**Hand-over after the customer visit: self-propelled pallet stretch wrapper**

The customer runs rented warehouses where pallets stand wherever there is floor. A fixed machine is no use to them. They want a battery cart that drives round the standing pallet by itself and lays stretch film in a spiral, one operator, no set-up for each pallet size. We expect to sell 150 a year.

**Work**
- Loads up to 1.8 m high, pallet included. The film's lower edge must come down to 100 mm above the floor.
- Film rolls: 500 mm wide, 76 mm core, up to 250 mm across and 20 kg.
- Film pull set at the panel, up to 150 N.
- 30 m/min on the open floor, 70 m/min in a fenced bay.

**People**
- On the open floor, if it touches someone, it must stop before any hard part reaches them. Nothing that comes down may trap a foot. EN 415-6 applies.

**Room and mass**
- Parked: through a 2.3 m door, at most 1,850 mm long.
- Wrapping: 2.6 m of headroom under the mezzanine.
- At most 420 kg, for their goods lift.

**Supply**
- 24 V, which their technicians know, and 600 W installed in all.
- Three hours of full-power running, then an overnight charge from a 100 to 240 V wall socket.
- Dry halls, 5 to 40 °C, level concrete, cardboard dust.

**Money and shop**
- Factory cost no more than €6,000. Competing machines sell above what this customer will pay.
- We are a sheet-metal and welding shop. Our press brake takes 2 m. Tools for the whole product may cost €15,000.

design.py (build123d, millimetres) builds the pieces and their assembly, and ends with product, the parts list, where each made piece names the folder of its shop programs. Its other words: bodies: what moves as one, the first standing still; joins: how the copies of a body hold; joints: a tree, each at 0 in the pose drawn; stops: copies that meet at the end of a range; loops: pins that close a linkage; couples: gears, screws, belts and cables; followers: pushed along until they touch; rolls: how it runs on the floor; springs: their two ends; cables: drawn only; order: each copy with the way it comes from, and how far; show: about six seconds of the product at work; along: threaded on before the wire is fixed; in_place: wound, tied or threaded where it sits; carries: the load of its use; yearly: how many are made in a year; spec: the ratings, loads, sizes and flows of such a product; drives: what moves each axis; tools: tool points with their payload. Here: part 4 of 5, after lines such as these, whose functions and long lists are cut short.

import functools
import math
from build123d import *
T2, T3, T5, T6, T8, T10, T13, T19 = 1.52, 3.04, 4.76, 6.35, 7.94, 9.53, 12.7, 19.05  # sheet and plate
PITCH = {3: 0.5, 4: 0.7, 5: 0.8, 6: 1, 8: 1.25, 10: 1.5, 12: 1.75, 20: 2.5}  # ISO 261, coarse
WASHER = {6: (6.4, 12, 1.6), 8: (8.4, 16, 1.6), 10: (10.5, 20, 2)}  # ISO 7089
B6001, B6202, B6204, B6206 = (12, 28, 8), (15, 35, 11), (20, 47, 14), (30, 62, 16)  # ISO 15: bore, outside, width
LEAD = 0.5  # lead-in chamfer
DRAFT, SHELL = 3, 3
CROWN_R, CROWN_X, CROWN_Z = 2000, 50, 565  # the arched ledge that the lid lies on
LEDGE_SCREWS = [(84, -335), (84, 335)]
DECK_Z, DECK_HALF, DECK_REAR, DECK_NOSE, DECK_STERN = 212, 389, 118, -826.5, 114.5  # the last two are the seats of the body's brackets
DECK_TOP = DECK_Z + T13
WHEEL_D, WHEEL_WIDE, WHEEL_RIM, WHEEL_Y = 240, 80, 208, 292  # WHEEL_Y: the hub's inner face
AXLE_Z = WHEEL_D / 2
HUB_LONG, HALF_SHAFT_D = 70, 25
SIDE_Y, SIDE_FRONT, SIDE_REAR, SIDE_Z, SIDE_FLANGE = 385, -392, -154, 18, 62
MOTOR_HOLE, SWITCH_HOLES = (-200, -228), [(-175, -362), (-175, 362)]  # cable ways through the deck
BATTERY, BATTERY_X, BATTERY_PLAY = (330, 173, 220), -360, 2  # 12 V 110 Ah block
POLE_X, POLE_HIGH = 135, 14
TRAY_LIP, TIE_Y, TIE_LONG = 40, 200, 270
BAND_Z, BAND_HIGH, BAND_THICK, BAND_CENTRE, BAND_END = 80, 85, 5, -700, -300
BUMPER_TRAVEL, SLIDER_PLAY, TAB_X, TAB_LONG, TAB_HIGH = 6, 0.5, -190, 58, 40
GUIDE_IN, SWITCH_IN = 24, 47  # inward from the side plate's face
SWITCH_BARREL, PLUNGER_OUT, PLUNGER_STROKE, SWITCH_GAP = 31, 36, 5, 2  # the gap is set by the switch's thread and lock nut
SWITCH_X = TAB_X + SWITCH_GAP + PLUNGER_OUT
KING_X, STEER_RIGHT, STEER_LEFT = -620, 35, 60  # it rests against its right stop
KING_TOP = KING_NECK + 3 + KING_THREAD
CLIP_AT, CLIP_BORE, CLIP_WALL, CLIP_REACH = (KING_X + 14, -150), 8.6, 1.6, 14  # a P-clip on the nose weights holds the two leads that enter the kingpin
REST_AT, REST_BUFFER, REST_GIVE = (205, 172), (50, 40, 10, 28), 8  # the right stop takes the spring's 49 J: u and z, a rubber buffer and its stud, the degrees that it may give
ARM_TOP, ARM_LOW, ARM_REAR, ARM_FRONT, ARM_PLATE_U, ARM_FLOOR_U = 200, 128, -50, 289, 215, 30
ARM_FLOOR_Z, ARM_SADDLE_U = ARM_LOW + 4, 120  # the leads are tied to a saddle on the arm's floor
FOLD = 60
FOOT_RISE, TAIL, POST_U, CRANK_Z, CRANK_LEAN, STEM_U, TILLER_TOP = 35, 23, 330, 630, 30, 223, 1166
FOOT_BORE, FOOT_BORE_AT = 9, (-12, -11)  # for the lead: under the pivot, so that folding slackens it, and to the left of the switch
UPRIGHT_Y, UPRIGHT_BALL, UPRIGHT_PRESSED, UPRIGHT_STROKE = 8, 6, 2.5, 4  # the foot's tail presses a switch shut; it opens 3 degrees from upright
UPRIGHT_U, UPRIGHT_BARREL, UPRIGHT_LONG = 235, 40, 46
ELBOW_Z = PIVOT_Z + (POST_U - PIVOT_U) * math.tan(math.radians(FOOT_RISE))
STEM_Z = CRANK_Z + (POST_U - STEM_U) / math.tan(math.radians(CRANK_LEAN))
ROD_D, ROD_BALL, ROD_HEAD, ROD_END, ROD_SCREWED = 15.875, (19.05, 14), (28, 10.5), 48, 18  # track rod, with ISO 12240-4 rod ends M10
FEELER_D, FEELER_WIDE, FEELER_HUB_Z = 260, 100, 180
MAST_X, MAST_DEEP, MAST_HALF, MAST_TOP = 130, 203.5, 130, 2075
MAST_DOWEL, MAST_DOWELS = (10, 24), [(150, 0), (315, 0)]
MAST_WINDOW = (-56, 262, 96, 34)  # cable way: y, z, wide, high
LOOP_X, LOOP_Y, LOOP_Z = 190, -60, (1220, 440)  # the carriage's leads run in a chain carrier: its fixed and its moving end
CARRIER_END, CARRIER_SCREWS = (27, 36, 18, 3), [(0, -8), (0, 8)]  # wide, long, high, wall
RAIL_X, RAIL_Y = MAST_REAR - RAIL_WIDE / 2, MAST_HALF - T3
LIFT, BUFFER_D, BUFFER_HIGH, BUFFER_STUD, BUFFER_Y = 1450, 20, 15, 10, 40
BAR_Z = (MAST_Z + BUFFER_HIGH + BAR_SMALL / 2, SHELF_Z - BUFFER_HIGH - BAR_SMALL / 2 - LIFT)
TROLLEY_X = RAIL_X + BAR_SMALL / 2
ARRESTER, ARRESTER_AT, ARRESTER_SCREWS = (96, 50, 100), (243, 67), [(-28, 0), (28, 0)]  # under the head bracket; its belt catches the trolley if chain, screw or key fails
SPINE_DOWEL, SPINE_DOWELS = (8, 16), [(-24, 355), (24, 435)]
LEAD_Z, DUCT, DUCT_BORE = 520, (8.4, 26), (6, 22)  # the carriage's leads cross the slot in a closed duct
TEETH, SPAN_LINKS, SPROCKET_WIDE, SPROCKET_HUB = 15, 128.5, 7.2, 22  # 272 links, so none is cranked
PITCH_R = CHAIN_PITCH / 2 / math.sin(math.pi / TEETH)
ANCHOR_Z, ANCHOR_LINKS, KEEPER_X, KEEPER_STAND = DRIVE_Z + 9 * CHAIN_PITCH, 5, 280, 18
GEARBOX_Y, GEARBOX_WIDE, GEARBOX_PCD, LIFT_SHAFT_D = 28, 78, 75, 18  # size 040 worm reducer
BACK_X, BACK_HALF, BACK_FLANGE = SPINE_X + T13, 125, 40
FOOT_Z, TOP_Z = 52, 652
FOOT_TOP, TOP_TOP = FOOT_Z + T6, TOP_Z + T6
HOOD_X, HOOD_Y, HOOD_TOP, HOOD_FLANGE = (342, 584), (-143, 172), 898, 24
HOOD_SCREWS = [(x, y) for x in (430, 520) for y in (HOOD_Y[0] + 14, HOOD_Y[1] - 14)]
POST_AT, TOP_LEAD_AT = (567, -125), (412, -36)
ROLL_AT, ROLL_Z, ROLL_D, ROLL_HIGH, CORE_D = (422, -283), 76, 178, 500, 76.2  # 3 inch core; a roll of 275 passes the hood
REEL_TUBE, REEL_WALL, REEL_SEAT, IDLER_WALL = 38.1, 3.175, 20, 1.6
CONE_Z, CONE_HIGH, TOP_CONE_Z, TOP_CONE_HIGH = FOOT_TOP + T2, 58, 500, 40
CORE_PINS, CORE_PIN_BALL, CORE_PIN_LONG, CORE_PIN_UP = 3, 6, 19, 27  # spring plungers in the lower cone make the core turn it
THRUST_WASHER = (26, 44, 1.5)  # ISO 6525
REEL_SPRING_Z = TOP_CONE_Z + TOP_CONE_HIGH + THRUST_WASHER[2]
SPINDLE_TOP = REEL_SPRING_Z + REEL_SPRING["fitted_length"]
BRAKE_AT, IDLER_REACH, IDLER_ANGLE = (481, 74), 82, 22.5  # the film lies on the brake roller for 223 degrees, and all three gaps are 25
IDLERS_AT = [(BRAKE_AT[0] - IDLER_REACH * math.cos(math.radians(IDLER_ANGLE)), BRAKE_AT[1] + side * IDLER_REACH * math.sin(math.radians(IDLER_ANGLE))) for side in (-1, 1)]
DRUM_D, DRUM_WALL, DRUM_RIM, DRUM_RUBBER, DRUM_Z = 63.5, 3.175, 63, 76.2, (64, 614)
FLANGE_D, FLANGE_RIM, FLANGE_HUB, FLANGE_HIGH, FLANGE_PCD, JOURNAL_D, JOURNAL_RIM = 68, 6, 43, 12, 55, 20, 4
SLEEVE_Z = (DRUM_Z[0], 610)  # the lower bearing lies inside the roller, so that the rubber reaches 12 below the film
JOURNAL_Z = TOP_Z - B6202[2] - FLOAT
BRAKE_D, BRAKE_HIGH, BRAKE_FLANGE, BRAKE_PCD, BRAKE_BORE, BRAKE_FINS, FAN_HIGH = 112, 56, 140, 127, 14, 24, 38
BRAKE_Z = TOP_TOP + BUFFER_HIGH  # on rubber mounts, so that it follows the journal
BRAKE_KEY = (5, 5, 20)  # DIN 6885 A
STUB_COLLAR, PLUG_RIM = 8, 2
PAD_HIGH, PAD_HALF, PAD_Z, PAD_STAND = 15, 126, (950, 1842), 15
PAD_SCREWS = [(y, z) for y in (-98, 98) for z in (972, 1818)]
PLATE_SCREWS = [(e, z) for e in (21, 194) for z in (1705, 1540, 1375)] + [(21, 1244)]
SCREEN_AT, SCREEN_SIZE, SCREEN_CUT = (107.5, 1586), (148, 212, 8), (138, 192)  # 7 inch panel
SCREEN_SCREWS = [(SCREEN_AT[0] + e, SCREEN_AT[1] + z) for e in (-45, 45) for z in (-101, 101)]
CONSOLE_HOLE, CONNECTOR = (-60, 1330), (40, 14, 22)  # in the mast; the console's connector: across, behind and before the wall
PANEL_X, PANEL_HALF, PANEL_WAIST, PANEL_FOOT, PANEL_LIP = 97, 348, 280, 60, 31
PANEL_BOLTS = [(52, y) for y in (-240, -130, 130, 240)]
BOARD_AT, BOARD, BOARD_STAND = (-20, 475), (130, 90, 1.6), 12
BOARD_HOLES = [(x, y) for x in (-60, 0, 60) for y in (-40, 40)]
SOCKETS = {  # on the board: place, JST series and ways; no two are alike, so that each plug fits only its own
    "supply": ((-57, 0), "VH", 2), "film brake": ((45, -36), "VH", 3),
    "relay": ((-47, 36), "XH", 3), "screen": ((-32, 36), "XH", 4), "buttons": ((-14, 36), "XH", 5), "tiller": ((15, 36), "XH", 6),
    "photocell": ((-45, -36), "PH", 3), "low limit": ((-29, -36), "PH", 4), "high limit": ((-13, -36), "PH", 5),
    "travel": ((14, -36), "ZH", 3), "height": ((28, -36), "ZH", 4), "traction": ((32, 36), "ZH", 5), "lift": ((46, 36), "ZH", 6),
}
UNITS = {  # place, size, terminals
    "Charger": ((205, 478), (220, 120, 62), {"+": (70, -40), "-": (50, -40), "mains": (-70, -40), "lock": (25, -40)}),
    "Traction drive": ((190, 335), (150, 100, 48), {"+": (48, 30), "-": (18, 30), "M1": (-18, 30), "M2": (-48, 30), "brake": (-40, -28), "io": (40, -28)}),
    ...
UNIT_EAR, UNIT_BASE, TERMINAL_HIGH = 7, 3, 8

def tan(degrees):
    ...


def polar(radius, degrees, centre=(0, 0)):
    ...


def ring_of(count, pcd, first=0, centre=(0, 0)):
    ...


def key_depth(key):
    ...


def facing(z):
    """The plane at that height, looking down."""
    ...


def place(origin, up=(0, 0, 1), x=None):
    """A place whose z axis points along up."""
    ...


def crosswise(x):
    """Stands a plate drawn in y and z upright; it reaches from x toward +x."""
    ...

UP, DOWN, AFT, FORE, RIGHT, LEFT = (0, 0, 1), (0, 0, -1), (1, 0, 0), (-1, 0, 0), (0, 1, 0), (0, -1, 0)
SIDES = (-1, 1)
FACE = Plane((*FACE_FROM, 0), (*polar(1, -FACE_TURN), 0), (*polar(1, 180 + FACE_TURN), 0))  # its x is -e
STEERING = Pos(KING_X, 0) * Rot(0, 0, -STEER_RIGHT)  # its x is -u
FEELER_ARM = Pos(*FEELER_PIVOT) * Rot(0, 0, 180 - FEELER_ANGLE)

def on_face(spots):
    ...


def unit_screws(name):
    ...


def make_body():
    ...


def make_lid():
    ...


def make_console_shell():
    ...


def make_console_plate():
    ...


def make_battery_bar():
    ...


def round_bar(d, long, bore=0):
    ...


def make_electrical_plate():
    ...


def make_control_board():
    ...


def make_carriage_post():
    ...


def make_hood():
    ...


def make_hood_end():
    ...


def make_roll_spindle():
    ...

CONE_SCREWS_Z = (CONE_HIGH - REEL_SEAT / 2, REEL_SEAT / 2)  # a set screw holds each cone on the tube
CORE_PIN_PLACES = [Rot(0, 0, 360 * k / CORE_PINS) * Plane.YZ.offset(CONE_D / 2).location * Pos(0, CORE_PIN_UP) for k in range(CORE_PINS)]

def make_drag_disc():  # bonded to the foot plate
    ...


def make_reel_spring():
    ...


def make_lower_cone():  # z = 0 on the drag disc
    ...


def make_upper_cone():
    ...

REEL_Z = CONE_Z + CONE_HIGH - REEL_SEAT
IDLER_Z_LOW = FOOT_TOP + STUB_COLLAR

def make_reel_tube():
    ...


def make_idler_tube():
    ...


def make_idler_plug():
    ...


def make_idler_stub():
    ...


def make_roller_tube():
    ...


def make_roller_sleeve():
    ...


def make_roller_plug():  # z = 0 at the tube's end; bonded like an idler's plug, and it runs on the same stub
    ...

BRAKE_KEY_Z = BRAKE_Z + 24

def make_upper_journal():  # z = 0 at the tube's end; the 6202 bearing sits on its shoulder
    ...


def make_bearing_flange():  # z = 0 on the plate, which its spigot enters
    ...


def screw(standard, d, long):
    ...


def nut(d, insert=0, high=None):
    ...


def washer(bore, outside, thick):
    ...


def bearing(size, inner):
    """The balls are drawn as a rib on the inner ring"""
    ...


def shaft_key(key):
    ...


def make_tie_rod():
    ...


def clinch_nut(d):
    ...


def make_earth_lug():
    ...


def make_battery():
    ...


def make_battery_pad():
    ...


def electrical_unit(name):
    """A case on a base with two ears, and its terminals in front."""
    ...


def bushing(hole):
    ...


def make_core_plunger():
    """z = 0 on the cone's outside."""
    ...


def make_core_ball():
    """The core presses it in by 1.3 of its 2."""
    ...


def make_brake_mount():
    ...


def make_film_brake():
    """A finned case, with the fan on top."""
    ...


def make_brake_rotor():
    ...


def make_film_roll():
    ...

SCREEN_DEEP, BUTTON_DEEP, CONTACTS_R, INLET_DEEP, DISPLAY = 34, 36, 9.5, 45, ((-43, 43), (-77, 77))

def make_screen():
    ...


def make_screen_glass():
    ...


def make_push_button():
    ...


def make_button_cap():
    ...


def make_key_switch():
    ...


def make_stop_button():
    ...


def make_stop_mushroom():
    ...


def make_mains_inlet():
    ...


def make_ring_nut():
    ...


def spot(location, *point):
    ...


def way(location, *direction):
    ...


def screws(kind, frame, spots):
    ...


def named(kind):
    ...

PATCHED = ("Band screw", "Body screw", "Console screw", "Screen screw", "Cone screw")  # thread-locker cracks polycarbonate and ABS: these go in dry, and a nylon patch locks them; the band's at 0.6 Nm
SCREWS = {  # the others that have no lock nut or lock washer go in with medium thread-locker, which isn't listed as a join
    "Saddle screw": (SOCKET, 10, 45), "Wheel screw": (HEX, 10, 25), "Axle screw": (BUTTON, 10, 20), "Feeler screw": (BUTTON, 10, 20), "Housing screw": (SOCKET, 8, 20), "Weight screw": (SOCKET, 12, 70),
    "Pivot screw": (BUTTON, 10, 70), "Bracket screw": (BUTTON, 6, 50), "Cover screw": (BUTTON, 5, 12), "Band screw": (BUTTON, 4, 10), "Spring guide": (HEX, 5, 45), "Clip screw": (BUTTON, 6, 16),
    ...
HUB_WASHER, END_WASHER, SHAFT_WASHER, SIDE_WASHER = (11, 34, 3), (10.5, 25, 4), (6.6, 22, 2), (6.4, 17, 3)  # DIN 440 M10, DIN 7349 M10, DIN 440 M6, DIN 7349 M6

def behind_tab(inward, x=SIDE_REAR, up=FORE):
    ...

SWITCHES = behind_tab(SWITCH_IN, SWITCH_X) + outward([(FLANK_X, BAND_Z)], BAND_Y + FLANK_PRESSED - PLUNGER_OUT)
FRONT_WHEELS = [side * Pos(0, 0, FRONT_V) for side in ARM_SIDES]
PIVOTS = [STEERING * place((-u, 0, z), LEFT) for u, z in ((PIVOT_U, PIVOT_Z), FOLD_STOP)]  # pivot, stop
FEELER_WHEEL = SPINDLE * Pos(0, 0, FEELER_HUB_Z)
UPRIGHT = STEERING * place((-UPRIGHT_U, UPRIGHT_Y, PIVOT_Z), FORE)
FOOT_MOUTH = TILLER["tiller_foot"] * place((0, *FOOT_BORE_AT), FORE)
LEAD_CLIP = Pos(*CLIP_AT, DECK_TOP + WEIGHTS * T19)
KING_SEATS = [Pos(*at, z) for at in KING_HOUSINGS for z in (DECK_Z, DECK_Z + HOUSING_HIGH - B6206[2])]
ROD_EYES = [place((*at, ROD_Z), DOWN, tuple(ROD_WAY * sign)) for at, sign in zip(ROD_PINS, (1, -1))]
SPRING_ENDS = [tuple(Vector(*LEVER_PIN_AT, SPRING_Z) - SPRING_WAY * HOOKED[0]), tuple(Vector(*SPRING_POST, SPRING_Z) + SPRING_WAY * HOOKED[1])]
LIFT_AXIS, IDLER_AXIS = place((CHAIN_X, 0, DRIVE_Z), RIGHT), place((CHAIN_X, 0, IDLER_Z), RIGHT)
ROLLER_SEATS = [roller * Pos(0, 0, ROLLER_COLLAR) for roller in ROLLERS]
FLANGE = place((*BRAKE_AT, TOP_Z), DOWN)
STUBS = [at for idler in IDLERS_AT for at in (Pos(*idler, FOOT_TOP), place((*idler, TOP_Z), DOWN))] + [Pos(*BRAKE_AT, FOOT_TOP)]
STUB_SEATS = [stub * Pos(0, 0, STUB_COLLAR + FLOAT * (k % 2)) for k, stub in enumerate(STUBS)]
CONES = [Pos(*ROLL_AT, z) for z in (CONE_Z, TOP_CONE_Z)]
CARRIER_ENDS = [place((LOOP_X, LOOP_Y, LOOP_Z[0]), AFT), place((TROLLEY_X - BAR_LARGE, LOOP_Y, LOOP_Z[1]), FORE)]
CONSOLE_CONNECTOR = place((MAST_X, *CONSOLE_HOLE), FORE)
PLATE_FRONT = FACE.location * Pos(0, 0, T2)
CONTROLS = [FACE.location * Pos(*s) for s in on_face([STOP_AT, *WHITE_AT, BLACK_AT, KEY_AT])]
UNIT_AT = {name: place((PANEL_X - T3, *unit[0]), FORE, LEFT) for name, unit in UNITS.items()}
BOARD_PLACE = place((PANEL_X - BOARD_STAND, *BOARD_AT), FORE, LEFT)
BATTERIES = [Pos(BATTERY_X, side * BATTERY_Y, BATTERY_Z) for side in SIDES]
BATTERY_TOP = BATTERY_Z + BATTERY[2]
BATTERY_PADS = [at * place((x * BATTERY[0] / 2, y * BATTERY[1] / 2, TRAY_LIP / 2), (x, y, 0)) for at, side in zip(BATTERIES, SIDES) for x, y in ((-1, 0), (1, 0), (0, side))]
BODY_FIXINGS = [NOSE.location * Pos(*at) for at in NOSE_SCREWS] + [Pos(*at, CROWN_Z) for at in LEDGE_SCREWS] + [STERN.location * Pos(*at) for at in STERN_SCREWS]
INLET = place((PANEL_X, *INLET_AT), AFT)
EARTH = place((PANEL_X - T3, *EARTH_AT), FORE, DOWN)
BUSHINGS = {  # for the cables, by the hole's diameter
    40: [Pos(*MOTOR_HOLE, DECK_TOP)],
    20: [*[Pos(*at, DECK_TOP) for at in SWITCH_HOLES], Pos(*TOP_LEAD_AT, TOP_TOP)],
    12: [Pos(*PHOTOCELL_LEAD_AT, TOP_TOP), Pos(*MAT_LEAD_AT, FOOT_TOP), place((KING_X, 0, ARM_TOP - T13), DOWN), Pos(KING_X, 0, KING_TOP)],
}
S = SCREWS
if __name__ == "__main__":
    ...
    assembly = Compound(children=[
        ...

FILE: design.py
        Pos(*POST_AT, FOOT_TOP) * make_carriage_post(),  # Carriage post-1
        place((*POST_AT, FOOT_Z), DOWN) * screw(*S["Post screw"]),  # Post screw-1
        Pos(*POST_AT, TOP_TOP) * screw(*S["Post top screw"]),  # Post top screw-1
        FLANGE * make_bearing_flange(),  # Bearing flange-1
        *screws(S["Flange screw"], FLANGE * Pos(0, 0, FLANGE_RIM), ring_of(3, FLANGE_PCD)),  # Flange screw
        Pos(*BRAKE_AT, JOURNAL_Z) * bearing(B6202, False),  # Journal bearing-1
        Pos(*BRAKE_AT, JOURNAL_Z) * bearing(B6202, True),  # Journal race-1
        Pos(*BRAKE_AT, DRUM_Z[0]) * make_roller_tube(),  # Roller tube-1
        Pos(*BRAKE_AT, SLEEVE_Z[0]) * make_roller_sleeve(),  # Roller sleeve-1
        Pos(*BRAKE_AT, DRUM_Z[0]) * make_roller_plug(),  # Roller plug-1
        Pos(*BRAKE_AT, DRUM_Z[1]) * make_upper_journal(),  # Upper journal-1
        Pos(*BRAKE_AT, BRAKE_KEY_Z) * Pos(BRAKE_BORE / 2 - key_depth(BRAKE_KEY), 0) * shaft_key(BRAKE_KEY),  # Brake key-1
        *[Pos(*at, TOP_TOP) * make_brake_mount() for at in ring_of(4, BRAKE_PCD, 0, BRAKE_AT)],  # Brake mount
        Pos(*BRAKE_AT, BRAKE_Z) * make_film_brake(),  # Film brake-1
        Pos(*BRAKE_AT, BRAKE_Z) * make_brake_rotor(),  # Brake rotor-1
        *screws(S["Brake screw"], Pos(*BRAKE_AT, BRAKE_Z + 6), ring_of(4, BRAKE_PCD)),  # Brake screw
        *[at * make_idler_stub() for at in STUBS],  # Idler stub
        *[at * facing(-T6).location * screw(*S["Stub screw"]) for at in STUBS],  # Stub screw
        *[at * make_idler_plug() for at in STUB_SEATS[:4]],  # Idler plug
        *[Pos(*at, IDLER_Z_LOW + PLUG_RIM) * make_idler_tube() for at in IDLERS_AT],  # Idler tube
        make_hood(),  # Hood-1
        *[crosswise(x) * make_hood_end() for x in (HOOD_X[0], HOOD_X[1] - T2)],  # Hood end
        *[Pos(*at, TOP_TOP + T2) * clinch_nut(5) for at in HOOD_SCREWS],  # Hood nut
        *[place((*at, TOP_Z), DOWN) * screw(*S["Hood screw"]) for at in HOOD_SCREWS],  # Hood screw
        Pos(*ROLL_AT, FOOT_Z) * make_roll_spindle(),  # Roll spindle-1
        Pos(*ROLL_AT, FOOT_TOP) * make_drag_disc(),  # Drag disc-1
        CONES[0] * make_lower_cone(),  # Lower cone-1
        *[CONES[0] * at * make_core_plunger() for at in CORE_PIN_PLACES],  # Core plunger
        *[CONES[0] * at * make_core_ball() for at in CORE_PIN_PLACES],  # Core ball
        Pos(*ROLL_AT, REEL_Z) * make_reel_tube(),  # Reel tube-1
        CONES[1] * make_upper_cone(),  # Upper cone-1
        *[cone * place((REEL_TUBE / 2 + S["Cone screw"][2], 0, z), AFT) * screw(*S["Cone screw"]) for cone, z in zip(CONES, CONE_SCREWS_Z)],  # Cone screw
        CONES[1] * Pos(0, 0, TOP_CONE_HIGH) * washer(*THRUST_WASHER),  # Thrust washer-1
        Pos(*ROLL_AT, REEL_SPRING_Z) * make_reel_spring(),  # Reel spring-1
        Pos(*ROLL_AT, SPINDLE_TOP) * washer(*HUB_WASHER),  # Reel washer-1
        Pos(*ROLL_AT, SPINDLE_TOP + HUB_WASHER[2]) * screw(*S["Reel screw"]),  # Reel screw-1
        Pos(*ROLL_AT, ROLL_Z) * make_film_roll(),  # Film roll-1
        *[at * make_battery_pad() for at in BATTERY_PADS],  # Battery pad
        *[at * make_battery() for at in BATTERIES],  # Battery
        Pos(BATTERY_X, 0, BATTERY_TOP) * make_battery_bar(),  # Battery bar-1
        *[Pos(BATTERY_X, side * TIE_Y, DECK_Z - 14 + TIE_LONG) * make_tie_rod() for side in SIDES],  # Tie rod
        *[place((BATTERY_X, side * TIE_Y, z), up) * nut(8, 2.4) for z, up in ((BATTERY_TOP + T6, UP), (DECK_Z, DOWN)) for side in SIDES],  # Tie nut
        make_electrical_plate(),  # Electrical plate-1
        *screws(S["Panel screw"], Pos(0, 0, DECK_TOP + T3), PANEL_BOLTS),  # Panel screw
        UNIT_AT["Charger"] * electrical_unit("Charger"),  # Charger-1
        UNIT_AT["Traction drive"] * electrical_unit("Traction drive"),  # Traction drive-1
        UNIT_AT["Lift drive"] * electrical_unit("Lift drive"),  # Lift drive-1
        UNIT_AT["Contactor"] * electrical_unit("Contactor"),  # Contactor-1
        UNIT_AT["Fuse holder"] * electrical_unit("Fuse holder"),  # Fuse holder-1
        UNIT_AT["Branch fuses"] * electrical_unit("Branch fuses"),  # Branch fuses-1
        UNIT_AT["Isolator"] * electrical_unit("Isolator"),  # Isolator-1
        UNIT_AT["Safety relay"] * electrical_unit("Safety relay"),  # Safety relay-1
        UNIT_AT["Radio receiver"] * electrical_unit("Radio receiver"),  # Radio receiver-1
        *[place((PANEL_X - T3 - UNIT_BASE, *at), FORE) * screw(*S["Unit screw"]) for name in UNITS for at in unit_screws(name)],  # Unit screw
        *[place((PANEL_X, *at), AFT) * clinch_nut(5) for name in UNITS for at in unit_screws(name)],  # Unit nut
        *[place((*at, CROWN_Z - SHELL - T3), DOWN) * clinch_nut(6) for at in LEDGE_SCREWS],  # Ledge nut
        EARTH * Pos(0, 0, -T3) * round_bar(5, 12),  # Earth stud-1
        EARTH * make_earth_lug(),  # Earth lug-1
        EARTH * Pos(0, 0, 1) * nut(5, 1.5),  # Earth nut-1
        *[BOARD_PLACE * Pos(*at, -BOARD_STAND) * washer(3, 4.2, BOARD_STAND) for at in BOARD_HOLES],  # Stand-off
        BOARD_PLACE * make_control_board(),  # Control board-1
        *screws(S["Board screw"], BOARD_PLACE * Pos(0, 0, BOARD[2]), BOARD_HOLES),  # Board screw
        make_body(),  # Body-1
        *[at * washer(*WASHER[6]) for at in BODY_FIXINGS],  # Body washer
        *[at * Pos(0, 0, WASHER[6][2]) * screw(*S["Body screw"]) for at in BODY_FIXINGS],  # Body screw
        INLET * make_mains_inlet(),  # Mains inlet-1
        make_lid(),  # Lid-1
        make_console_shell(),  # Console shell-1
        *[place((MAST_X - PAD_HIGH, *at), FORE) * screw(*S["Console screw"]) for at in PAD_SCREWS],  # Console screw
        FACE.location * make_console_plate(),  # Console plate-1
        *screws(S["Plate screw"], PLATE_FRONT, on_face(PLATE_SCREWS)),  # Plate screw
        *[FACE.location * Pos(*at) * facing(-SHELL).location * nut(4, 1.8) for at in on_face(PLATE_SCREWS)],  # Plate nut
        PLATE_FRONT * Pos(*on_face([SCREEN_AT])[0]) * make_screen(),  # Screen-1
        PLATE_FRONT * Pos(*on_face([SCREEN_AT])[0]) * make_screen_glass(),  # Screen glass-1
        *[FACE.location * Pos(*at) * Rot(180, 0, 0) * screw(*S["Screen screw"]) for at in on_face(SCREEN_SCREWS)],  # Screen screw
        CONTROLS[0] * Pos(0, 0, T2) * make_stop_button(),  # Stop button-1
        CONTROLS[0] * Pos(0, 0, T2) * make_stop_mushroom(),  # Stop mushroom-1
        *[at * Pos(0, 0, T2) * make_push_button() for at in CONTROLS[1:4]],  # Push button
        *[at * Pos(0, 0, T2) * make_button_cap() for at in CONTROLS[1:3]],  # White cap
        CONTROLS[3] * Pos(0, 0, T2) * make_button_cap(),  # Black cap-1
        CONTROLS[4] * Pos(0, 0, T2) * make_key_switch(),  # Key switch-1
        *[at * Rot(180, 0, 0) * make_ring_nut() for at in (*CONTROLS, INLET * Pos(0, 0, -T3))],  # Ring nut
        *[at * bushing(40) for at in BUSHINGS[40]],  # Large bushing
        *[at * bushing(20) for at in BUSHINGS[20]],  # Bushing
        *[at * bushing(12) for at in BUSHINGS[12]],  # Small bushing
    ])


# ================================================================ product
GREY, GREEN, ZINC, BLACK = "#b4bfd6 paint", "#23852f paint", "zinc steel", "#111114 plastic"
STEEL, FREE, ACETAL, ALUMINIUM = "mild steel S235", "free-cutting steel 11SMnPb30", "acetal (POM)", "aluminium 6063-T6"


def made(material, finish, *names):
    return {name: {"folder": name.lower().replace(" ", "_"), "material": material, "finish": finish} for name in names}


def bought(name, finish, material, grams, *threads, **more):
    return {"bought": name, "finish": finish, "material": material, "grams": grams, **({"threads": list(threads)} if threads else {}), **more}


def thread(male, d, z0, z1, at=(0, 0), pitch=None):
    return {"male": male, "d": d, "pitch": pitch or PITCH[d], "from": [*at, z0], "to": [*at, z1]}


def of(name, *numbers):
    return [f"{name}-{k}" for k in numbers or (1,)]


def all_of(name, count):
    return of(name, *range(1, count + 1))


def one(*names):
    return [f"{name}-1" for name in names]


def each(names, *numbers):
    return [copy for name in names for copy in of(name, *numbers)]


def join(how, first, others):
    return [[first, other, how] for other in others]


def paired(how, firsts, seconds):
    return [[a, b, how] for a, b in zip(firsts, seconds)]


def hinge(name, on, frame, **more):
    return {"name": name, "type": "hinge", "on": on, "moves": name, "at": spot(frame, 0, 0, 0), "axis": way(frame, 0, 0, 1), **more}


def put(copies, side=None, travel=40):
    copies = [copies] if isinstance(copies, str) else copies
    return {"put": copies, **({"from": side, "travel": travel} if side else {})}


def group(name, *steps):
    return {"group": name, "steps": list(steps)}


def back(direction):
    return tuple(-v for v in direction)


def cable(d, colour, *route):
    """A lead from the first point to the last, bent round each point between; a name changes the body that it is fixed to."""
    points, body = [], "frame"
    for item in route:
        if isinstance(item, str):
            body = item
        else:
            points.append((body, Vector(item)))
    ways = [(b - a).normalized() for (_, a), (_, b) in zip(points, points[1:])]
    through = [[*points[0], ways[0]]]
    for (body, corner), before, after in zip(points[1:], ways, ways[1:]):
        cut = 3.4 * d * tan(before.get_angle(after) / 2)
        through += [[body, corner - before * cut, before], [body, corner + after * cut, after]] if cut > 1 else [[body, corner, after]]
    return {"d": d, "finish": f"{colour} rubber", "through": through + [[*points[-1], ways[-1]]]}


def terminal(unit, name, lane):
    """A terminal on the electrical plate, and the point before it at x = lane."""
    x, y, z = spot(UNIT_AT[unit], *UNITS[unit][2][name], UNITS[unit][1][2] + TERMINAL_HIGH)
    return [(x, y, z), (lane, y, z)]


def socket(name, lane):
    x, y, z = spot(BOARD_PLACE, *SOCKETS[name][0], BOARD[2])
    return [(x, y, z), (lane, y, z)]


def pole(battery, end, z):
    x, y, top = spot(BATTERIES[battery], end * POLE_X, 0, BATTERY[2] + POLE_HIGH)
    return [(x, y, top), (x, y, z)]


def into_mast(start, y, x=MAST_X + 26):
    """From the electrical plate through the mast's window."""
    return [*start, (start[-1][0], y, MAST_WINDOW[1]), (x, y, MAST_WINDOW[1])]


def pin_of_connector(k, z):
    """Six ways lie on a ring, and the seventh in its middle."""
    return spot(CONSOLE_CONNECTOR, *polar(9 if k < 6 else 0, 60 * k), z)


def to_console(d, colour, start, y, k, *end):
    """Up the mast's front to the k-th way of the console's socket, and from its plug to a part on the console plate."""
    x, (_, behind_wall, before_wall) = MAST_X + 26, CONNECTOR
    corner = pin_of_connector(k, -behind_wall - 20)
    return [cable(d, colour, *into_mast(start, y), (x, y, corner[2] - 140), (*corner[:2], corner[2] - 50), corner, pin_of_connector(k, -behind_wall)),
            cable(d, colour, pin_of_connector(k, before_wall), pin_of_connector(k, before_wall + 18), *end)]


def behind(control, deep=BUTTON_DEEP - T2, lead=20, aside=0):
    return [spot(control, aside, 0, -deep - lead), spot(control, aside, 0, -deep)]


def beside(control, turn, deep):
    """A terminal on the side of its contacts, for a lead that comes from the plug close by."""
    return spot(control, *polar(CONTACTS_R, turn), -deep)


def in_carrier(end, aside, up):
    """A point of a lead above the fixed (0) or the moving (1) end of the carrier."""
    x, y, z = spot(CARRIER_ENDS[end], aside, 0, CARRIER_END[2] / 2)
    return (x, y, z - CARRIER_END[1] / 2 + up)


def to_carriage(d, colour, start, k, *end):
    """The k-th lead: up the mast, down the carrier and round its loop, and through the duct."""
    x, y, z, over = MAST_X + 26, -91 + 6 * k, LEAD_Z + 5 * k, in_carrier(0, 6 * k, 80)
    lead = cable(d, colour, *into_mast(start, y), (x, y, over[2]), over, in_carrier(0, 6 * k, 0))
    moving = [in_carrier(1, 6 * k, 0), in_carrier(1, 6 * k, 58), (TROLLEY_X - 20, LOOP_Y + 6 * k + 8, z), (TROLLEY_X - 20, 0, z), (BACK_X + 24, 0, z)]
    lead["through"] += cable(d, colour, "carriage", *moving, *end)["through"]
    return lead


def to_hood(aside):
    """Above the film, and through the top plate."""
    x, y = TOP_LEAD_AT[0], TOP_LEAD_AT[1] + aside
    return [(BACK_X + 24, aside - 12, TOP_Z - 40), (x, y, TOP_Z - 40), (x, y, TOP_TOP + 100 + 3 * aside)]


def steered(u, z, y=0):
    return spot(STEERING, -u, y, z)

def to_steering(side, colour, lane, *end):
    """From the safety relay through the clip, under the steering spring, down the kingpin, in which it twists, and over the arm's saddle."""
    aside, tied = 2.1 * side, ARM_FLOOR_Z + T6 + 14
    x, y, z = spot(LEAD_CLIP, CLIP_REACH + aside, 0, CLIP_BORE / 2 + CLIP_WALL)
    start, over = terminal("Safety relay", "tiller", lane), KING_TOP + 19
    return cable(4, colour, *start, (lane, aside - 235, 420), (x + 60, aside - 235, z + 20), (x, y - 50, z), (x, y + 50, z), (x - 10, y + 90, over), (KING_X + aside, 0, over), (KING_X + aside, 0, KING_TOP - 10),
                 "steering", steered(0, ARM_TOP, aside), steered(0, tied, aside), steered(ARM_SADDLE_U + 12, tied, aside), *end)


def to_rocker():
    """Between saddle and foot it hangs free; it is drawn on through the tiller by its bare end."""
    up, right = FOOT_BORE_AT
    lead = to_steering(-1, "grey", -100, steered(ARM_SADDLE_U + 30, ARM_FLOOR_Z + T6 + 19, -4))
    inside = [spot(FOOT_MOUTH, 0, 0, 2), steered(POST_U - up, ELBOW_Z - 6, right), steered(POST_U, CRANK_Z), steered(STEM_U, STEM_Z), steered(STEM_U, TILLER_TOP + T5 - BUTTON_DEEP)]
    lead["through"] += cable(4, "grey", "tiller", *inside)["through"]
    return lead


def wired(d, colour, start, end):
    return cable(d, colour, *start, *end[::-1])


def down_to_motor(start, aside, end):
    x, y = MOTOR_HOLE[0] + aside[0], MOTOR_HOLE[1] + aside[1]
    return [*start, (x + 40, y, DECK_TOP + 90), (x, y, DECK_TOP + 50), (x, y, end[2]), end]


def to_flank(side):
    """From the slider's switch, over its tab and forward along the side plate."""
    y, inner = (side * (SIDE_Y - inward) for inward in (SIDE_FLANGE + 12, SWITCH_IN))
    x, switch_y, _ = spot(SWITCHES[2 + (side > 0)], 0, 0, -14)
    return [(SWITCH_X + 14, side * (SIDE_Y - SWITCH_IN - 8), BAND_Z), (SWITCH_X + 14, y, BAND_Z), (SWITCH_X + 14, y, BAND_Z + 36), (TAB_X - 30, y, BAND_Z + 36), (TAB_X - 90, inner, BAND_Z), (x + 40, switch_y, BAND_Z), (x + 8, switch_y, BAND_Z)]


def wrapping(run, height):
    """The cart has run so far along the load, and has drawn as much film over the rollers."""
    turned = {"feeler": -FEELER_D, "reel": ROLL_D, "brake roller": DRUM_RUBBER, "idler 1": -REEL_TUBE, "idler 2": -REEL_TUBE}
    return {"roll": run, "lift": height, **{name: round(math.degrees(2 * run / d)) for name, d in turned.items()}}


TRANSAXLE = "differential transaxle 28:1 with 24 V 400 W motor, spring brake with release lever, and encoder"
GEARMOTOR = "worm gearbox size 040, 80:1, with 24 V 150 W motor and encoder"
FILM_BRAKE = "finned magnetic powder brake 24 V 0.9 A 10 Nm with 24 V 4 W fan, 400 W of slip"
ROD_END_NAME, CONNECTOR_NAME = "rod end ISO 12240-4 M10, male", "keyed panel connector 19 poles 24 V 5 A with M40 x 1.5 barrel, and its plug"
DRIVE_WHEEL, IDLE_WHEEL, FEELER_NAME = "drive wheel 240 x 80, keyed 25 bore", "wheel 200 x 50 for 6204 bearings", "ribbed wheel 260 x 100 for 6204 bearings"
IDLER_NAME, SWITCH_NAME, STOP_NAME, BUTTON_NAME = "idler sprocket 08B-1 15 teeth with ball bearing", "plunger limit switch M12 with side lead, changeover contact, 24 V 3 A", "emergency stop button 22 mm, two NC contacts", "push button 22 mm 24 V, two NO contacts"
UPRIGHT_NAME, CORE_PIN_NAME = "ball plunger switch M12 with rear lead, normally open, 24 V 1 A", "ball spring plunger M10 x 19 with nylon patch, 24 to 45 N"
KING_BEARING, SCREEN_NAME = "ball bearing 6206-2RS 30 x 62 x 16", "touch screen 7 inch, 24 V 6 W"
BARREL = thread(True, 22, 0, -12, pitch=1.5)
SENSOR_THREAD = thread(True, 12, 0, -44, pitch=1)
ARM_RIGHT, ARM_LEFT, ARM_OUT, FEELER_OUT, FACE_OUT = way(STEERING, 0, 1, 0), way(STEERING, 0, -1, 0), way(STEERING, -1, 0, 0), way(FEELER_ARM, 1, 0, 0), tuple(FACE.z_dir)
BOTH_SIDES = ((1, LEFT), (2, RIGHT))
CHASSIS_BELOW = one("Left side plate", "Right side plate", "Stop lug") + each(["Axle hanger", "Deck rib"], 1, 2)
PANEL_INSERTS = all_of("Stand-off", 6) + all_of("Unit nut", 2 * len(UNITS)) + one("Earth stud")

product = {
    "name": "Self-propelled pallet stretch wrapper",
    "yearly": 150,
    "pieces": {
        **made(STEEL, GREY, "Deck", "Left side plate", "Right side plate", "Gusset", "Axle hanger", "Deck rib", "Nose bracket", "Stern bracket", "Wheel guard", "Stop lug", "Cover spacer", "Battery tray", "Spring post", "Nose weight", "Axle saddle", "Battery bar",
               "Kingpin", "Steering top", "Steering floor", "Switch lug", "Steering crank", "Stop pin", "Stop sleeve", "Steering cheek", "Front axle", "Feeler lever", "Feeler hub", "Feeler root", "Feeler riser", "Feeler head", "Feeler bush", "Bumper cover",
               "Mast", "Mast foot", "Head lug", "Carrier trough", "Rail", "Slot cover", "Mast cap", "Carriage back", "Foot plate", "Top plate", "Carriage post", "Roll spindle"),
        **made(STEEL, "#dde0ec paint", "Tiller foot", "Tiller post", "Tiller crank", "Tiller stem", "Tiller cap", "Grip"),
        **made(STEEL, "black paint", "Bracket plate", "Bracket hood"),
        **made(STEEL, GREEN, "Hood", "Hood end"),
        **made(STEEL, ZINC, "Steering lever", "Lever pin", "Bumper slider", "Cable stay", "Sensor bracket", "Gearbox mount", "Head bracket", "Tensioner fork", "Trolley plate", "Trolley bar", "Trolley spine", "Chain anchor",
               "Carrier lug", "Track rod", "Chain keeper", "Electrical plate", "Roller tube", "Upper journal"),
        **made(FREE, ZINC, "Kingpin housing", "Kingpin ring", "Kingpin spacer", "Feeler pin", "Wheel spacer", "Height sleeve", "Roller bush", "Idler stub", "Bearing flange"),
        **made("steel C45", ZINC, "Lift shaft"),
        **made("alloy steel 42CrMo4", ZINC, "Feeler spindle"),
        **made("spring steel", ZINC, "Steering spring", "Bumper spring", "Reel spring"),
        **made(ACETAL, "white plastic", "Guide roller", "Lower cone", "Upper cone"),
        **made("PA12", "grey plastic", "Lead duct"),
        **made("phenolic laminate", "brown plastic", "Friction washer"),
        **made("aluminium 6061-T6", "aluminium", "Idler plug", "Roller plug"),
        **made(ALUMINIUM, "aluminium", "Reel tube", "Idler tube"),
        **made("rubber NBR", "black rubber", "Stop rubber", "Roller sleeve"),
        **made("ABS", BLACK, "Body", "Console shell"),
        **made("ABS", "#24702a plastic", "Lid"),
        **made("PC", "#f2d50f plastic", "Bumper band"),
        **made("stainless steel 304", "stainless steel", "Console plate", "Drag disc"),
        **made("FR4", "green plastic", "Control board"),
        **{name: {"bought": named(kind) + " with nylon patch" * (name in PATCHED), "finish": ZINC} for name, kind in SCREWS.items()},
        **{name: {"bought": size, "finish": "steel" if "BEARING" in size else ZINC} for name, size in {
            "Kingpin washer": "ISO7089 M20", "Kingpin nut": "ISO10511 M20x1.5", "Pivot nut": "ISO7040 M10", "Body washer": "ISO7089 M6", "Sensor nut": "ISO4035 M12x1", "Tension nut": "ISO4032 M10", "Idler nut": "ISO7040 M12",
            "Switch nut": "ISO4035 M12x1", "Earth stud": "STUD M5x12", "Earth nut": "ISO7040 M5", "Unit nut": "CLINCH M5", "Carrier nut": "CLINCH M5", **dict.fromkeys(("Bracket nut", "Spare nut", "Cap nut", "Top nut", "Ledge nut"), "CLINCH M6"),
            "Roller washer": "ISO7089 M8", "Hood nut": "CLINCH M5", "Tie rod": f"ROD M8x{TIE_LONG}", "Tie nut": "ISO7040 M8", "Stand-off": f"STANDOFF M3x{BOARD_STAND}", "Plate nut": "ISO10511 M4",
            "Saddle washer": "ISO7089 M10", "Rod washer": "ISO7089 M10", "Rod nut": "ISO4035 M10", "Console stand-off": f"STANDOFF M6x{PAD_STAND}", "Keeper stand-off": f"STANDOFF M6x{KEEPER_STAND}",
            "Mast dowel": "ISO2338 {}x{}".format(*MAST_DOWEL), "Spine dowel": "ISO2338 {}x{}".format(*SPINE_DOWEL),
            "Wheel bearing": "BEARING 6204", "Wheel race": "BEARING 6204", "Roller bearing": "BEARING 6001", "Roller race": "BEARING 6001", "Journal bearing": "BEARING 6202", "Journal race": "BEARING 6202"}.items()},
        "Kingpin bearing": bought(KING_BEARING, "steel", "steel", 140),
        "Kingpin race": bought(KING_BEARING, "steel", "steel", 60),
        "Band washer": bought("large washer ISO 7093 M4", ZINC, "steel", 0.8),
        "Thrust washer": bought("PTFE-lined thrust washer ISO 6525, 26 x 44 x 1.5", "steel", "steel", 11),
        "Core plunger": bought(CORE_PIN_NAME, "stainless steel", "stainless steel", 7, thread(True, 10, -LEAD, -LEAD - CORE_PIN_LONG)),
        "Core ball": bought(CORE_PIN_NAME, "stainless steel", "stainless steel", 0.9),
        "Fall arrester": bought("self-retracting load arrester for 100 kg with 2 m of 25 mm belt, locks at 1.5 m/s, 4 kN at most", BLACK, "steel", 900, *[thread(False, 8, 0, -14, at) for at in ARRESTER_SCREWS]),
        "Belt anchor": bought("anchor plate M8 for 25 mm belt, 10 kN", ZINC, "steel", 28),
        "Wheel washer": bought("washer DIN 440 M10", ZINC, "steel", 19),
        "Reel washer": bought("washer DIN 440 M10", ZINC, "steel", 19),
        "Pin washer": bought("washer DIN 440 M10", ZINC, "steel", 19),
        "Side roller washer": bought("washer DIN 7349 M6", ZINC, "steel", 4.5),
        "Shaft washer": bought("washer DIN 440 M6", ZINC, "steel", 5),
        "Axle washer": bought("washer DIN 7349 M10", ZINC, "steel", 13),
        **{name: bought("wedge lock washer pair DIN 25201 M10", ZINC, "steel", 2.5) for name in ("Lock washer", "Pin lock washer")},
        "Stay nut": bought("weld nut DIN 929 M8", ZINC, "steel", 5, thread(False, 8, 0, 6.5)),
        "Spring washer": bought("conical spring washer DIN 6796 M10", ZINC, "spring steel", 6.5),
        "Earth lug": bought("ring terminal M5 for 1.5 mm2", "tin", "copper", 1),
        "Edge strip": bought("nylon edge strip for 3 mm sheet, cut to length", BLACK, "PA6", 3),
        "Foot mat": bought("safety contact mat 10 mm, active to its edge, cut to shape", "#b4bfd6 rubber", "rubber", 1400),
        "Rod end": bought(ROD_END_NAME, ZINC, "steel", 50, {"male": True, "d": 10, "pitch": PITCH[10], "from": [ROD_END, 0, 0], "to": [ROD_END - 29, 0, 0]}),
        "Rod ball": bought(ROD_END_NAME, "steel", "steel", 16),
        "Steering buffer": bought("rubber buffer 50 x 40 with M10 x 28 stud", "black rubber", "rubber", 140, thread(True, REST_BUFFER[2], 0, -REST_BUFFER[3])),
        "Brake mount": bought("rubber mount 20 x 15 with M6 x 10 stud and M6 socket", "black rubber", "rubber", 15, thread(True, 6, 0, -BUFFER_STUD), thread(False, 6, BUFFER_HIGH, BUFFER_HIGH - 8)),
        "Carrier end": bought("end bracket with tie comb, of a cable carrier 15 x 27, R38, 1 m long", BLACK, "PA6", 8),
        "Console socket": bought(CONNECTOR_NAME, BLACK, "PA6", 25, thread(True, CONNECTOR[0], 0, -CONNECTOR[1], pitch=1.5)),
        "Console plug": bought(CONNECTOR_NAME, BLACK, "PA6", 25),
        "Connector nut": bought("lock nut M40 x 1.5", BLACK, "PA6", 6, thread(False, CONNECTOR[0], 0, 7, pitch=1.5)),
        "Wheel key": bought("parallel key DIN 6885 A 8 x 7 x 40", "steel", "steel", 17),
        "Lift key": bought("parallel key DIN 6885 A 6 x 6 x 16", "steel", "steel", 4),
        "Brake key": bought("parallel key DIN 6885 A 5 x 5 x 20", "steel", "steel", 4),
        "Transaxle": bought(TRANSAXLE, "aluminium", "aluminium", 14500),
        "Half shaft": bought(TRANSAXLE, "steel", "steel", 1700, thread(False, 10, WHEEL_Y + HUB_LONG - 0.5, WHEEL_Y + HUB_LONG - 22.5)),
        "Rear wheel": bought(DRIVE_WHEEL, "black paint", "cast iron", 3800),
        "Rear tyre": bought(DRIVE_WHEEL, "#8b95a3 rubber", "rubber", 1050),
        "Front wheel": bought(IDLE_WHEEL, BLACK, "PA6", 600),
        "Front tyre": bought(IDLE_WHEEL, "#8b95a3 rubber", "rubber", 600),
        "Feeler wheel": bought(FEELER_NAME, ZINC, "steel", 900),
        "Feeler tyre": bought(FEELER_NAME, "black rubber", "rubber", 1100),
        "Clamp lever": bought("adjustable clamp lever M10, female", BLACK, "zinc", 75, thread(False, 10, 0, 18)),
        "Tiller rocker": bought("rocker switch on-off-on, two poles, momentary, 22 mm, 24 V", BLACK, "PA6", 25, BARREL),
        "Tiller switch": bought(UPRIGHT_NAME, "nickel", "brass", 28, thread(True, 12, 0, -UPRIGHT_BARREL, pitch=1)),
        "Tiller plunger": bought(UPRIGHT_NAME, "steel", "steel", 3),
        "Lead grip": bought("nylon strain relief bushing for a 4 mm lead in a 9 mm hole", BLACK, "PA6", 0.6),
        "Lead clip": bought("rubber-lined P-clip 8 mm for M6", ZINC, "steel", 6),
        "Bumper switch": bought(SWITCH_NAME, BLACK, "brass", 35, thread(True, 12, 0, SWITCH_BARREL, pitch=1)),
        "Switch plunger": bought(SWITCH_NAME, "steel", "steel", 6),
        "Cable saddle": bought("cable tie saddle M6", BLACK, "PA6", 3, thread(False, 6, 0, 12)),
        "Buffer": bought("rubber buffer 20 x 15 with M6 x 10 stud", "black rubber", "rubber", 13, thread(True, 6, 0, -BUFFER_STUD)),
        "Limit switch": bought("inductive limit switch M12, range 8 mm, 24 V, normally closed", "nickel", "brass", 30, SENSOR_THREAD),
        "Photocell": bought("diffuse photocell M12, 24 V, range 2 m", "nickel", "brass", 30, SENSOR_THREAD),
        "Lift gearmotor": bought(GEARMOTOR, "aluminium", "aluminium", 5200, *[thread(False, 6, 0, 11, at) for at in ring_of(4, GEARBOX_PCD, 45)]),
        "Lift output": bought(GEARMOTOR, "steel", "steel", 260),
        "Drive sprocket": bought("sprocket 08B-1 15 teeth, keyed 18 bore", "blackened steel", "steel", 260),
        "Idler sprocket": bought(IDLER_NAME, "blackened steel", "steel", 160),
        "Idler core": bought(IDLER_NAME, "steel", "steel", 70),
        "Chain": bought(f"roller chain 08B-1, {2 * SPAN_LINKS + TEETH:.0f} links", "blackened steel", "steel", 2400),
        "Film brake": bought(FILM_BRAKE, "aluminium", "steel", 2900),
        "Brake rotor": bought(FILM_BRAKE, "steel", "steel", 600),
        "Film roll": bought("stretch film roll 500 mm on a 76 mm core", "#e9ebf3 plastic", "LDPE", 9300, prop=True),
        "Battery": bought("sealed lead-acid battery 12 V 110 Ah", "dark grey plastic", "PP", 32000),
        "Battery pad": bought("self-adhesive foam strip 3 x 25, cut to length", "black rubber", "foam", 2),
        "Charger": bought("battery charger 100-240 V, 24 V 15 A, with mains fuse and drive interlock", "aluminium", "aluminium", 1900),
        "Traction drive": bought("four-quadrant motor drive 24 V 70 A with brake output, speed limit input and an enable input for each way", "aluminium", "aluminium", 700),
        "Lift drive": bought("four-quadrant motor drive 24 V 25 A with an enable input for each way", "aluminium", "aluminium", 300),
        "Contactor": bought("main contactor 24 V 80 A with mirror contact", BLACK, "PA6", 380),
        "Fuse holder": bought("fuse holder with 60 A fuse", BLACK, "PA6", 90),
        "Branch fuses": bought("fuse block with blade fuses of 3, 20 and 20 A", BLACK, "PA6", 110),
        "Safety relay": bought("configurable safety relay 24 V for stop loops and a contact mat, with monitored reset, contactor feedback, override, hold-to-run and gate inputs, an enable output for each way and one for the speed limit", "yellow plastic", "PA6", 220),
        "Radio receiver": bought("safety radio receiver 24 V with two channels, and its kit for a bay: sender, gate switch and release button", BLACK, "PA6", 180),
        "Screen glass": bought(SCREEN_NAME, "#14202e plastic", "glass", 60),
        "Screen": bought(SCREEN_NAME, "#3b4049 plastic", "ABS", 600, *[thread(False, 3, 0, 6, (SCREEN_AT[0] - e, z - SCREEN_AT[1])) for e, z in SCREEN_SCREWS]),
        "Stop button": bought(STOP_NAME, "yellow plastic", "PA6", 45, BARREL),
        "Stop mushroom": bought(STOP_NAME, "#e8401c plastic", "PA6", 15),
        "Push button": bought(BUTTON_NAME, BLACK, "PA6", 25, BARREL),
        "White cap": bought(BUTTON_NAME, "white plastic", "PC", 3),
        "Black cap": bought(BUTTON_NAME, BLACK, "PC", 3),
        "Key switch": bought("key switch 22 mm 24 V 6 A, 0 - I - II, spring return from II, two NO contacts at II", BLACK, "PA6", 50, BARREL),
        "Mains inlet": bought("mains inlet 22 mm, three poles, 250 V 6 A, IP65, with cap, sealed back shell and cord grip", BLACK, "PA6", 22, BARREL),
        **{name: bought(f"nylon cable bushing for a {hole} mm hole", BLACK, "PA6", grams) for name, hole, grams in (("Large bushing", 40, 3), ("Bushing", 20, 1.5), ("Small bushing", 12, 0.8))},
        "Isolator": bought("battery isolator switch 24 V 100 A", "red plastic", "PA6", 170),
        "Ring nut": bought("ring nut M22 x 1.5", BLACK, "PA6", 3, thread(False, 22, 0, 6, pitch=1.5)),
    },
    "bodies": {
        "frame": one("Deck"),
        **{name: each(["Half shaft", "Wheel key", "Rear wheel", "Rear tyre", "Wheel washer", "Lock washer", "Wheel screw"], k) for k, name in ((1, "left wheel"), (2, "right wheel"))},
        "steering": one("Kingpin", "Kingpin ring", "Kingpin spacer", "Steering lever", "Lever pin", "Kingpin washer", "Kingpin nut", "Steering top", "Steering floor", "Steering crank", "Stop pin", "Stop rubber", "Front axle", "Stop sleeve", "Rod ball", "Rod screw")
                    + one("Switch lug", "Tiller switch") + of("Switch nut", 5) + each(["Cable saddle", "Clip screw"], 3) + of("Small bushing", 3, 4)
                    + each(["Kingpin race", "Steering cheek", "Axle screw", "Friction washer", "Pivot screw", "Spring washer", "Pivot nut", "Wheel spacer", "Axle washer", "Rod washer"], 1, 2) + all_of("Wheel race", 4),
        "track rod": one("Track rod") + each(["Rod end", "Rod nut"], 1, 2),
        "feeler arm": one("Feeler pin", "Pin washer", "Pin lock washer", "Pin screw", "Feeler lever", "Feeler hub", "Feeler root", "Feeler riser", "Feeler head", "Feeler bush", "Feeler spindle", "Feeler screw", "Height sleeve", "Clamp lever")
                      + each(["Kingpin spacer", "Rod ball", "Rod screw"], 2) + each(["Kingpin race", "Rod washer"], 3, 4) + of("Wheel race", 5, 6) + each(["Wheel spacer", "Axle washer"], 3),
        **{name: each(["Front wheel", "Front tyre"], k) + of("Wheel bearing", 2 * k - 1, 2 * k) for k, name in ((1, "left front wheel"), (2, "right front wheel"))},
        "feeler": one("Feeler wheel", "Feeler tyre") + of("Wheel bearing", 5, 6),
        "tiller": one("Tiller foot", "Lead grip", "Tiller post", "Tiller crank", "Tiller stem", "Tiller cap", "Tiller rocker", "Bracket plate", "Bracket hood", "Spare nut", "Spare screw") + each(["Grip", "Bracket screw", "Bracket nut"], 1, 2),
        "bumper": one("Bumper band") + of("Bumper slider", 1, 2) + all_of("Band washer", 8) + all_of("Band screw", 8),
        **{f"plunger {k}": of("Switch plunger", k) for k in (1, 2)},
        "tiller plunger": one("Tiller plunger"),
        "lift shaft": one("Lift output", "Lift shaft", "Drive sprocket") + each(["Lift key", "Shaft washer", "Shaft screw"], 1, 2),
        "top sprocket": one("Idler sprocket"),
        "carriage": one("Trolley plate", "Trolley spine", "Chain anchor", "Chain keeper", "Carriage back", "Foot plate", "Top plate", "Carriage post", "Post screw", "Post top screw", "Film brake", "Hood", "Roll spindle", "Reel washer",
                        "Reel screw", "Photocell", "Foot mat", "Carrier lug", "Lead duct", "Belt anchor", "Belt screw", "Drag disc", "Thrust washer", "Reel spring", "Bearing flange", "Journal bearing")
                    + each(["Trolley bar", "Keeper stand-off", "Keeper screw", "Spine dowel", "Hood end"], 1, 2) + all_of("Roller bush", 8) + all_of("Idler stub", 5) + all_of("Stub screw", 5)
                    + each(["Roller washer", "Roller screw", "Side roller washer", "Side roller screw", "Carriage screw", "Brake mount", "Brake screw", "Hood nut", "Hood screw"], 1, 2, 3, 4)
                    + all_of("Roller race", 13) + each(["Top screw", "Top nut", "Flange screw"], 1, 2, 3)
                    + each(["Sensor bracket", "Sensor nut", "Bushing"], 3) + of("Sensor screw", 5, 6) + of("Small bushing", 1, 2) + of("Carrier end", 2) + of("Carrier screw", 3, 4),
        **{f"roller {k}": each(["Guide roller", "Roller bearing"], k) for k in range(1, 9)},
        "brake roller": one("Roller tube", "Roller sleeve", "Roller plug", "Upper journal", "Journal race", "Brake key", "Brake rotor") + of("Roller bearing", 13),
        **{f"idler {k}": of("Idler tube", k) + of("Idler plug", 2 * k - 1, 2 * k) + of("Roller bearing", 2 * k + 7, 2 * k + 8) for k in (1, 2)},
        "reel": one("Lower cone", "Reel tube", "Upper cone", "Film roll") + of("Cone screw", 1, 2) + all_of("Core plunger", CORE_PINS) + all_of("Core ball", CORE_PINS),
    },
    "joins": [  # all welds are MIG
        *join("weld", "Deck-1", CHASSIS_BELOW + one("Nose bracket", "Battery tray", "Spring post") + each(["Gusset", "Stern bracket", "Wheel guard"], 1, 2)),
        *join("weld", "Left side plate-1", all_of("Cover spacer", 4)),
        *join("weld", "Right side plate-1", of("Cover spacer", 5, 6, 7, 8)),
        *join("press", "Deck-1", of("Mast dowel", 1, 2)),
        *paired("weld", of("Gusset", 1, 2), one("Left side plate", "Right side plate")),
        *paired("glue", one("Stop rubber", "Foot mat", "Drag disc"), one("Stop pin", "Foot plate", "Foot plate")),
        *join("glue", "Battery tray-1", all_of("Battery pad", 6)),
        *join("weld", "Steering top-1", of("Steering cheek", 1, 2) + one("Kingpin", "Stop pin")),
        *join("weld", "Steering floor-1", of("Steering cheek", 1, 2)),
        *join("weld", "Front axle-1", of("Steering cheek", 1, 2)),
        *join("weld", "Steering crank-1", of("Steering cheek", 1, 2)),
        *join("weld", "Steering cheek-1", one("Stop sleeve")),
        *join("weld", "Switch lug-1", ["Steering top-1", "Steering cheek-2"]),
        *paired("glue", of("Friction washer", 1, 2), of("Steering cheek", 1, 2)),
        *paired("weld", one("Feeler hub", "Feeler lever", "Feeler root", "Feeler riser", "Feeler head"), one("Feeler lever", "Feeler root", "Feeler riser", "Feeler head", "Feeler bush")),
        *paired("weld", one("Tiller foot", "Tiller post", "Tiller crank", "Tiller stem"), one("Tiller post", "Tiller crank", "Tiller stem", "Tiller cap")),
        *join("weld", "Tiller stem-1", of("Grip", 1, 2)),
        *join("weld", "Steering lever-1", one("Lever pin")),
        *join("weld", "Mast-1", one("Mast foot", "Carrier trough") + each(["Rail", "Head lug"], 1, 2)),
        *join("weld", "Cable stay-1", of("Stay nut", 1, 2)),
        *join("weld", "Trolley plate-1", of("Trolley bar", 1, 2) + one("Chain anchor", "Carrier lug")),
        *join("weld", "Chain anchor-1", one("Trolley spine")),
        *join("weld", "Foot plate-1", one("Carriage back", "Roll spindle")),
        *join("weld", "Roller tube-1", one("Upper journal")),
        *join("glue", "Roller tube-1", one("Roller sleeve", "Roller plug")),
        *join("weld", "Hood-1", of("Hood end", 1, 2)),
        *join("press", "Hood-1", all_of("Hood nut", 4)),
        *join("press", "Electrical plate-1", PANEL_INSERTS + of("Ledge nut", 1, 2) + of("Edge strip", 2)),
        *join("press", "Mast-1", all_of("Console stand-off", 4) + of("Cap nut", 1, 2) + one("Edge strip")),
        *join("press", "Carrier trough-1", of("Carrier nut", 1, 2)),
        *paired("press", each(["Keeper stand-off", "Spine dowel"], 1, 2), each(["Chain anchor", "Trolley spine"], 1, 1)),
        *paired("press", of("Bracket nut", 1, 2) + one("Spare nut") + all_of("Top nut", 3), of("Bracket hood", 1, 1) + one("Bracket plate") + of("Carriage back", 1, 1, 1)),
        *paired("press", all_of("Kingpin bearing", 4), of("Kingpin housing", 1, 1, 2, 2)),
        *paired("press", all_of("Wheel bearing", 6), of("Front wheel", 1, 1, 2, 2) + of("Feeler wheel", 1, 1)),
        *paired("press", all_of("Roller bearing", 13), all_of("Guide roller", 8) + all_of("Idler plug", 4) + one("Roller plug")),
        *paired("glue", all_of("Idler plug", 4), of("Idler tube", 1, 1, 2, 2)),
        *join("press", "Upper journal-1", one("Journal race")),
        *paired("press", one("Large bushing") + all_of("Bushing", 3) + all_of("Small bushing", 4) + one("Lead grip"), one("Deck", "Deck", "Deck", "Top plate", "Top plate", "Foot plate", "Kingpin", "Kingpin", "Tiller foot")),
        ["Film roll-1", "Lower cone-1", "rests"],
        ["Lid-1", "Body-1", "rests"],
    ],
    "joints": [  # buttons, key, rocker, brake release, the core's balls and lid have no joints, nor has the band's sway against the flank switches, nor the feeler's height, which is changed by moving its sleeve
        *[hinge(name, "frame", place((0, side * WHEEL_Y, AXLE_Z), LEFT)) for side, name in ((-1, "left wheel"), (1, "right wheel"))],
        hinge("steering", "frame", KING_SEATS[0], range=[0, STEER_RIGHT + STEER_LEFT], holds_by="load"),  # straight ahead the spring gives 33 Nm; round a pallet that is 60 to 135 N at the feeler
        *[hinge(name, "steering", at) for name, at in zip(("left front wheel", "right front wheel", "track rod"), (*FRONT_WHEELS, ROD_EYES[0]))],
        hinge("feeler arm", "frame", KING_SEATS[2]),
        hinge("feeler", "feeler arm", FEELER_WHEEL),
        hinge("tiller", "steering", PIVOTS[0], range=[0, FOLD], holds_by=["Friction washer-1", "Tiller foot-1"]),  # set to 8 kN: 62 Nm, three times the tiller's weight
        {"name": "tiller plunger", "type": "slide", "on": "steering", "moves": "tiller plunger", "at": spot(UPRIGHT, 0, 0, 0), "axis": back(ARM_OUT), "range": [-UPRIGHT_PRESSED, UPRIGHT_STROKE - UPRIGHT_PRESSED]},
        {"name": "bumper", "type": "slide", "on": "frame", "moves": "bumper", "at": [SIDE_FRONT, 0, BAND_Z], "axis": AFT, "range": [0, BUMPER_TRAVEL]},
        *[{"name": f"plunger {k}", "type": "slide", "on": "frame", "moves": f"plunger {k}", "at": spot(at, 0, 0, 0), "axis": AFT, "range": [0, PLUNGER_STROKE]} for k, at in enumerate(SWITCHES[:2], 1)],
        {"name": "lift", "type": "slide", "on": "frame", "moves": "carriage", "at": [RAIL_X, 0, BAR_Z[0]], "axis": UP, "range": [0, LIFT]},
        hinge("lift shaft", "frame", LIFT_AXIS * Rot(180, 0, 0)),
        hinge("top sprocket", "frame", IDLER_AXIS * Rot(180, 0, 0)),
        *[hinge(f"roller {k}", "carriage", at) for k, at in enumerate(ROLLER_SEATS, 1)],
        hinge("brake roller", "carriage", STUB_SEATS[4]),
        *[hinge(f"idler {k}", "carriage", Pos(*at, IDLER_Z_LOW)) for k, at in enumerate(IDLERS_AT, 1)],
        hinge("reel", "carriage", CONES[0]),
    ],
    "loops": [{"between": ["track rod", "feeler arm"], "at": spot(ROD_EYES[1], 0, 0, 0), "axis": UP}],
    "stops": [
        {"joint": "steering", "at": 0, "between": ["Steering cheek-2", "Steering buffer-1"]},
        {"joint": "steering", "at": STEER_RIGHT + STEER_LEFT, "between": ["Stop rubber-1", "Deck-1"]},
        *[{"joint": "tiller", "at": at, "between": ["Tiller foot-1", "Stop sleeve-1"]} for at in (0, FOLD)],
        {"joint": "bumper", "at": 0, "between": ["Bumper slider-1", "Cover spacer-1"]},
        {"joint": "bumper", "at": BUMPER_TRAVEL, "between": ["Bumper slider-1", "Cover spacer-3"]},
        {"joint": "lift", "at": 0, "between": ["Trolley bar-1", "Buffer-1"]},
        {"joint": "lift", "at": LIFT, "between": ["Trolley bar-2", "Buffer-3"]},
    ],
    "couples": [
        {"follows": "lift shaft", "drive": "lift", "ratio": math.degrees(1 / PITCH_R), "between": ["Drive sprocket-1", "Chain anchor-1"], "belt": "Chain-1"},
        {"follows": "top sprocket", "drive": "lift shaft", "between": ["Idler sprocket-1", "Drive sprocket-1"], "belt": "Chain-1"},
    ],
    "followers": [
        *[{"joint": f"plunger {k}", "between": [f"Switch plunger-{k}", f"Bumper slider-{k}"], "toward": -1} for k in (1, 2)],
        {"joint": "tiller plunger", "between": ["Tiller plunger-1", "Tiller foot-1"], "toward": -1},
    ],
    "springs": [
        {"copy": "Steering spring-1", "from": ["steering", SPRING_ENDS[0]], "to": ["frame", SPRING_ENDS[1]]},
        *[{"copy": f"Bumper spring-{k}", "from": ["frame", spot(at, 0, 0, T5)], "to": ["bumper", spot(at, 0, 0, SIDE_REAR - TAB_X)]} for k, at in enumerate(behind_tab(GUIDE_IN), 1)],
        {"copy": "Reel spring-1", "from": ["carriage", (*ROLL_AT, REEL_SPRING_Z)], "to": ["carriage", (*ROLL_AT, SPINDLE_TOP)]},
    ],
    # Traction: 400 W at 3000 rpm through 28:1 and 80% gives 14 Nm at each wheel and 80 m/min; rolling and 150 N of film pull ask 12.8 Nm.
    # The drive's own limit holds the cart to 30 m/min: 50 ms for relay and brake take 25, and the stop 54.
    # The board lifts that limit only with the tiller upright, a supervisor's code for a fenced lap and the gate's signal on the safety relay, since 80 m/min need 450; with the carriage above half height it then keeps to 48, so that the steered wheels grip.
    # Lift: 150 W at 2000 rpm through 80:1 and 45% gives 26 Nm at the sprocket, so 840 N and 79 mm/s. It creeps down the last 200 at 20 mm/s, and so runs on 2 into the mat.
    # The arrester's belt follows the trolley; it locks after 115 of free fall, whatever has failed between worm and carriage.
    # Film: at a friction of 0.8, 223 degrees on the rubber multiply the reel's 18 N by 22, so the brake sets the tension up to its 260 N; 150 N ask 0.55.
    # Film brake: it slips 200 W at most and 95 W round a pallet, beside 22 W in its coil; its fan holds it to 30 K over the room.
    "drives": [
        *[{"joint": name, "by": ["Transaxle-1", f"Half shaft-{k}"], "rated": 14, "peak": 32, "speed": 640, "brake": True} for k, name in ((1, "left wheel"), (2, "right wheel"))],  # one motor and one brake serve both
        {"joint": "lift", "by": ["Lift gearmotor-1", "Lift output-1"], "rated": 840, "peak": 1500, "speed": 79, "brake": True},  # its brake is the self-locking worm
    ],
    "tools": [{"on": "Foot plate-1", "at": [*ROLL_AT, ROLL_Z + ROLL_HIGH / 2], "payload_kg": 20}],
    "rolls": {"along": FORE, "wheels": [["left wheel", "Rear tyre-1"], ["right wheel", "Rear tyre-2"], ["left front wheel", "Front tyre-1"], ["right front wheel", "Front tyre-2"]]},
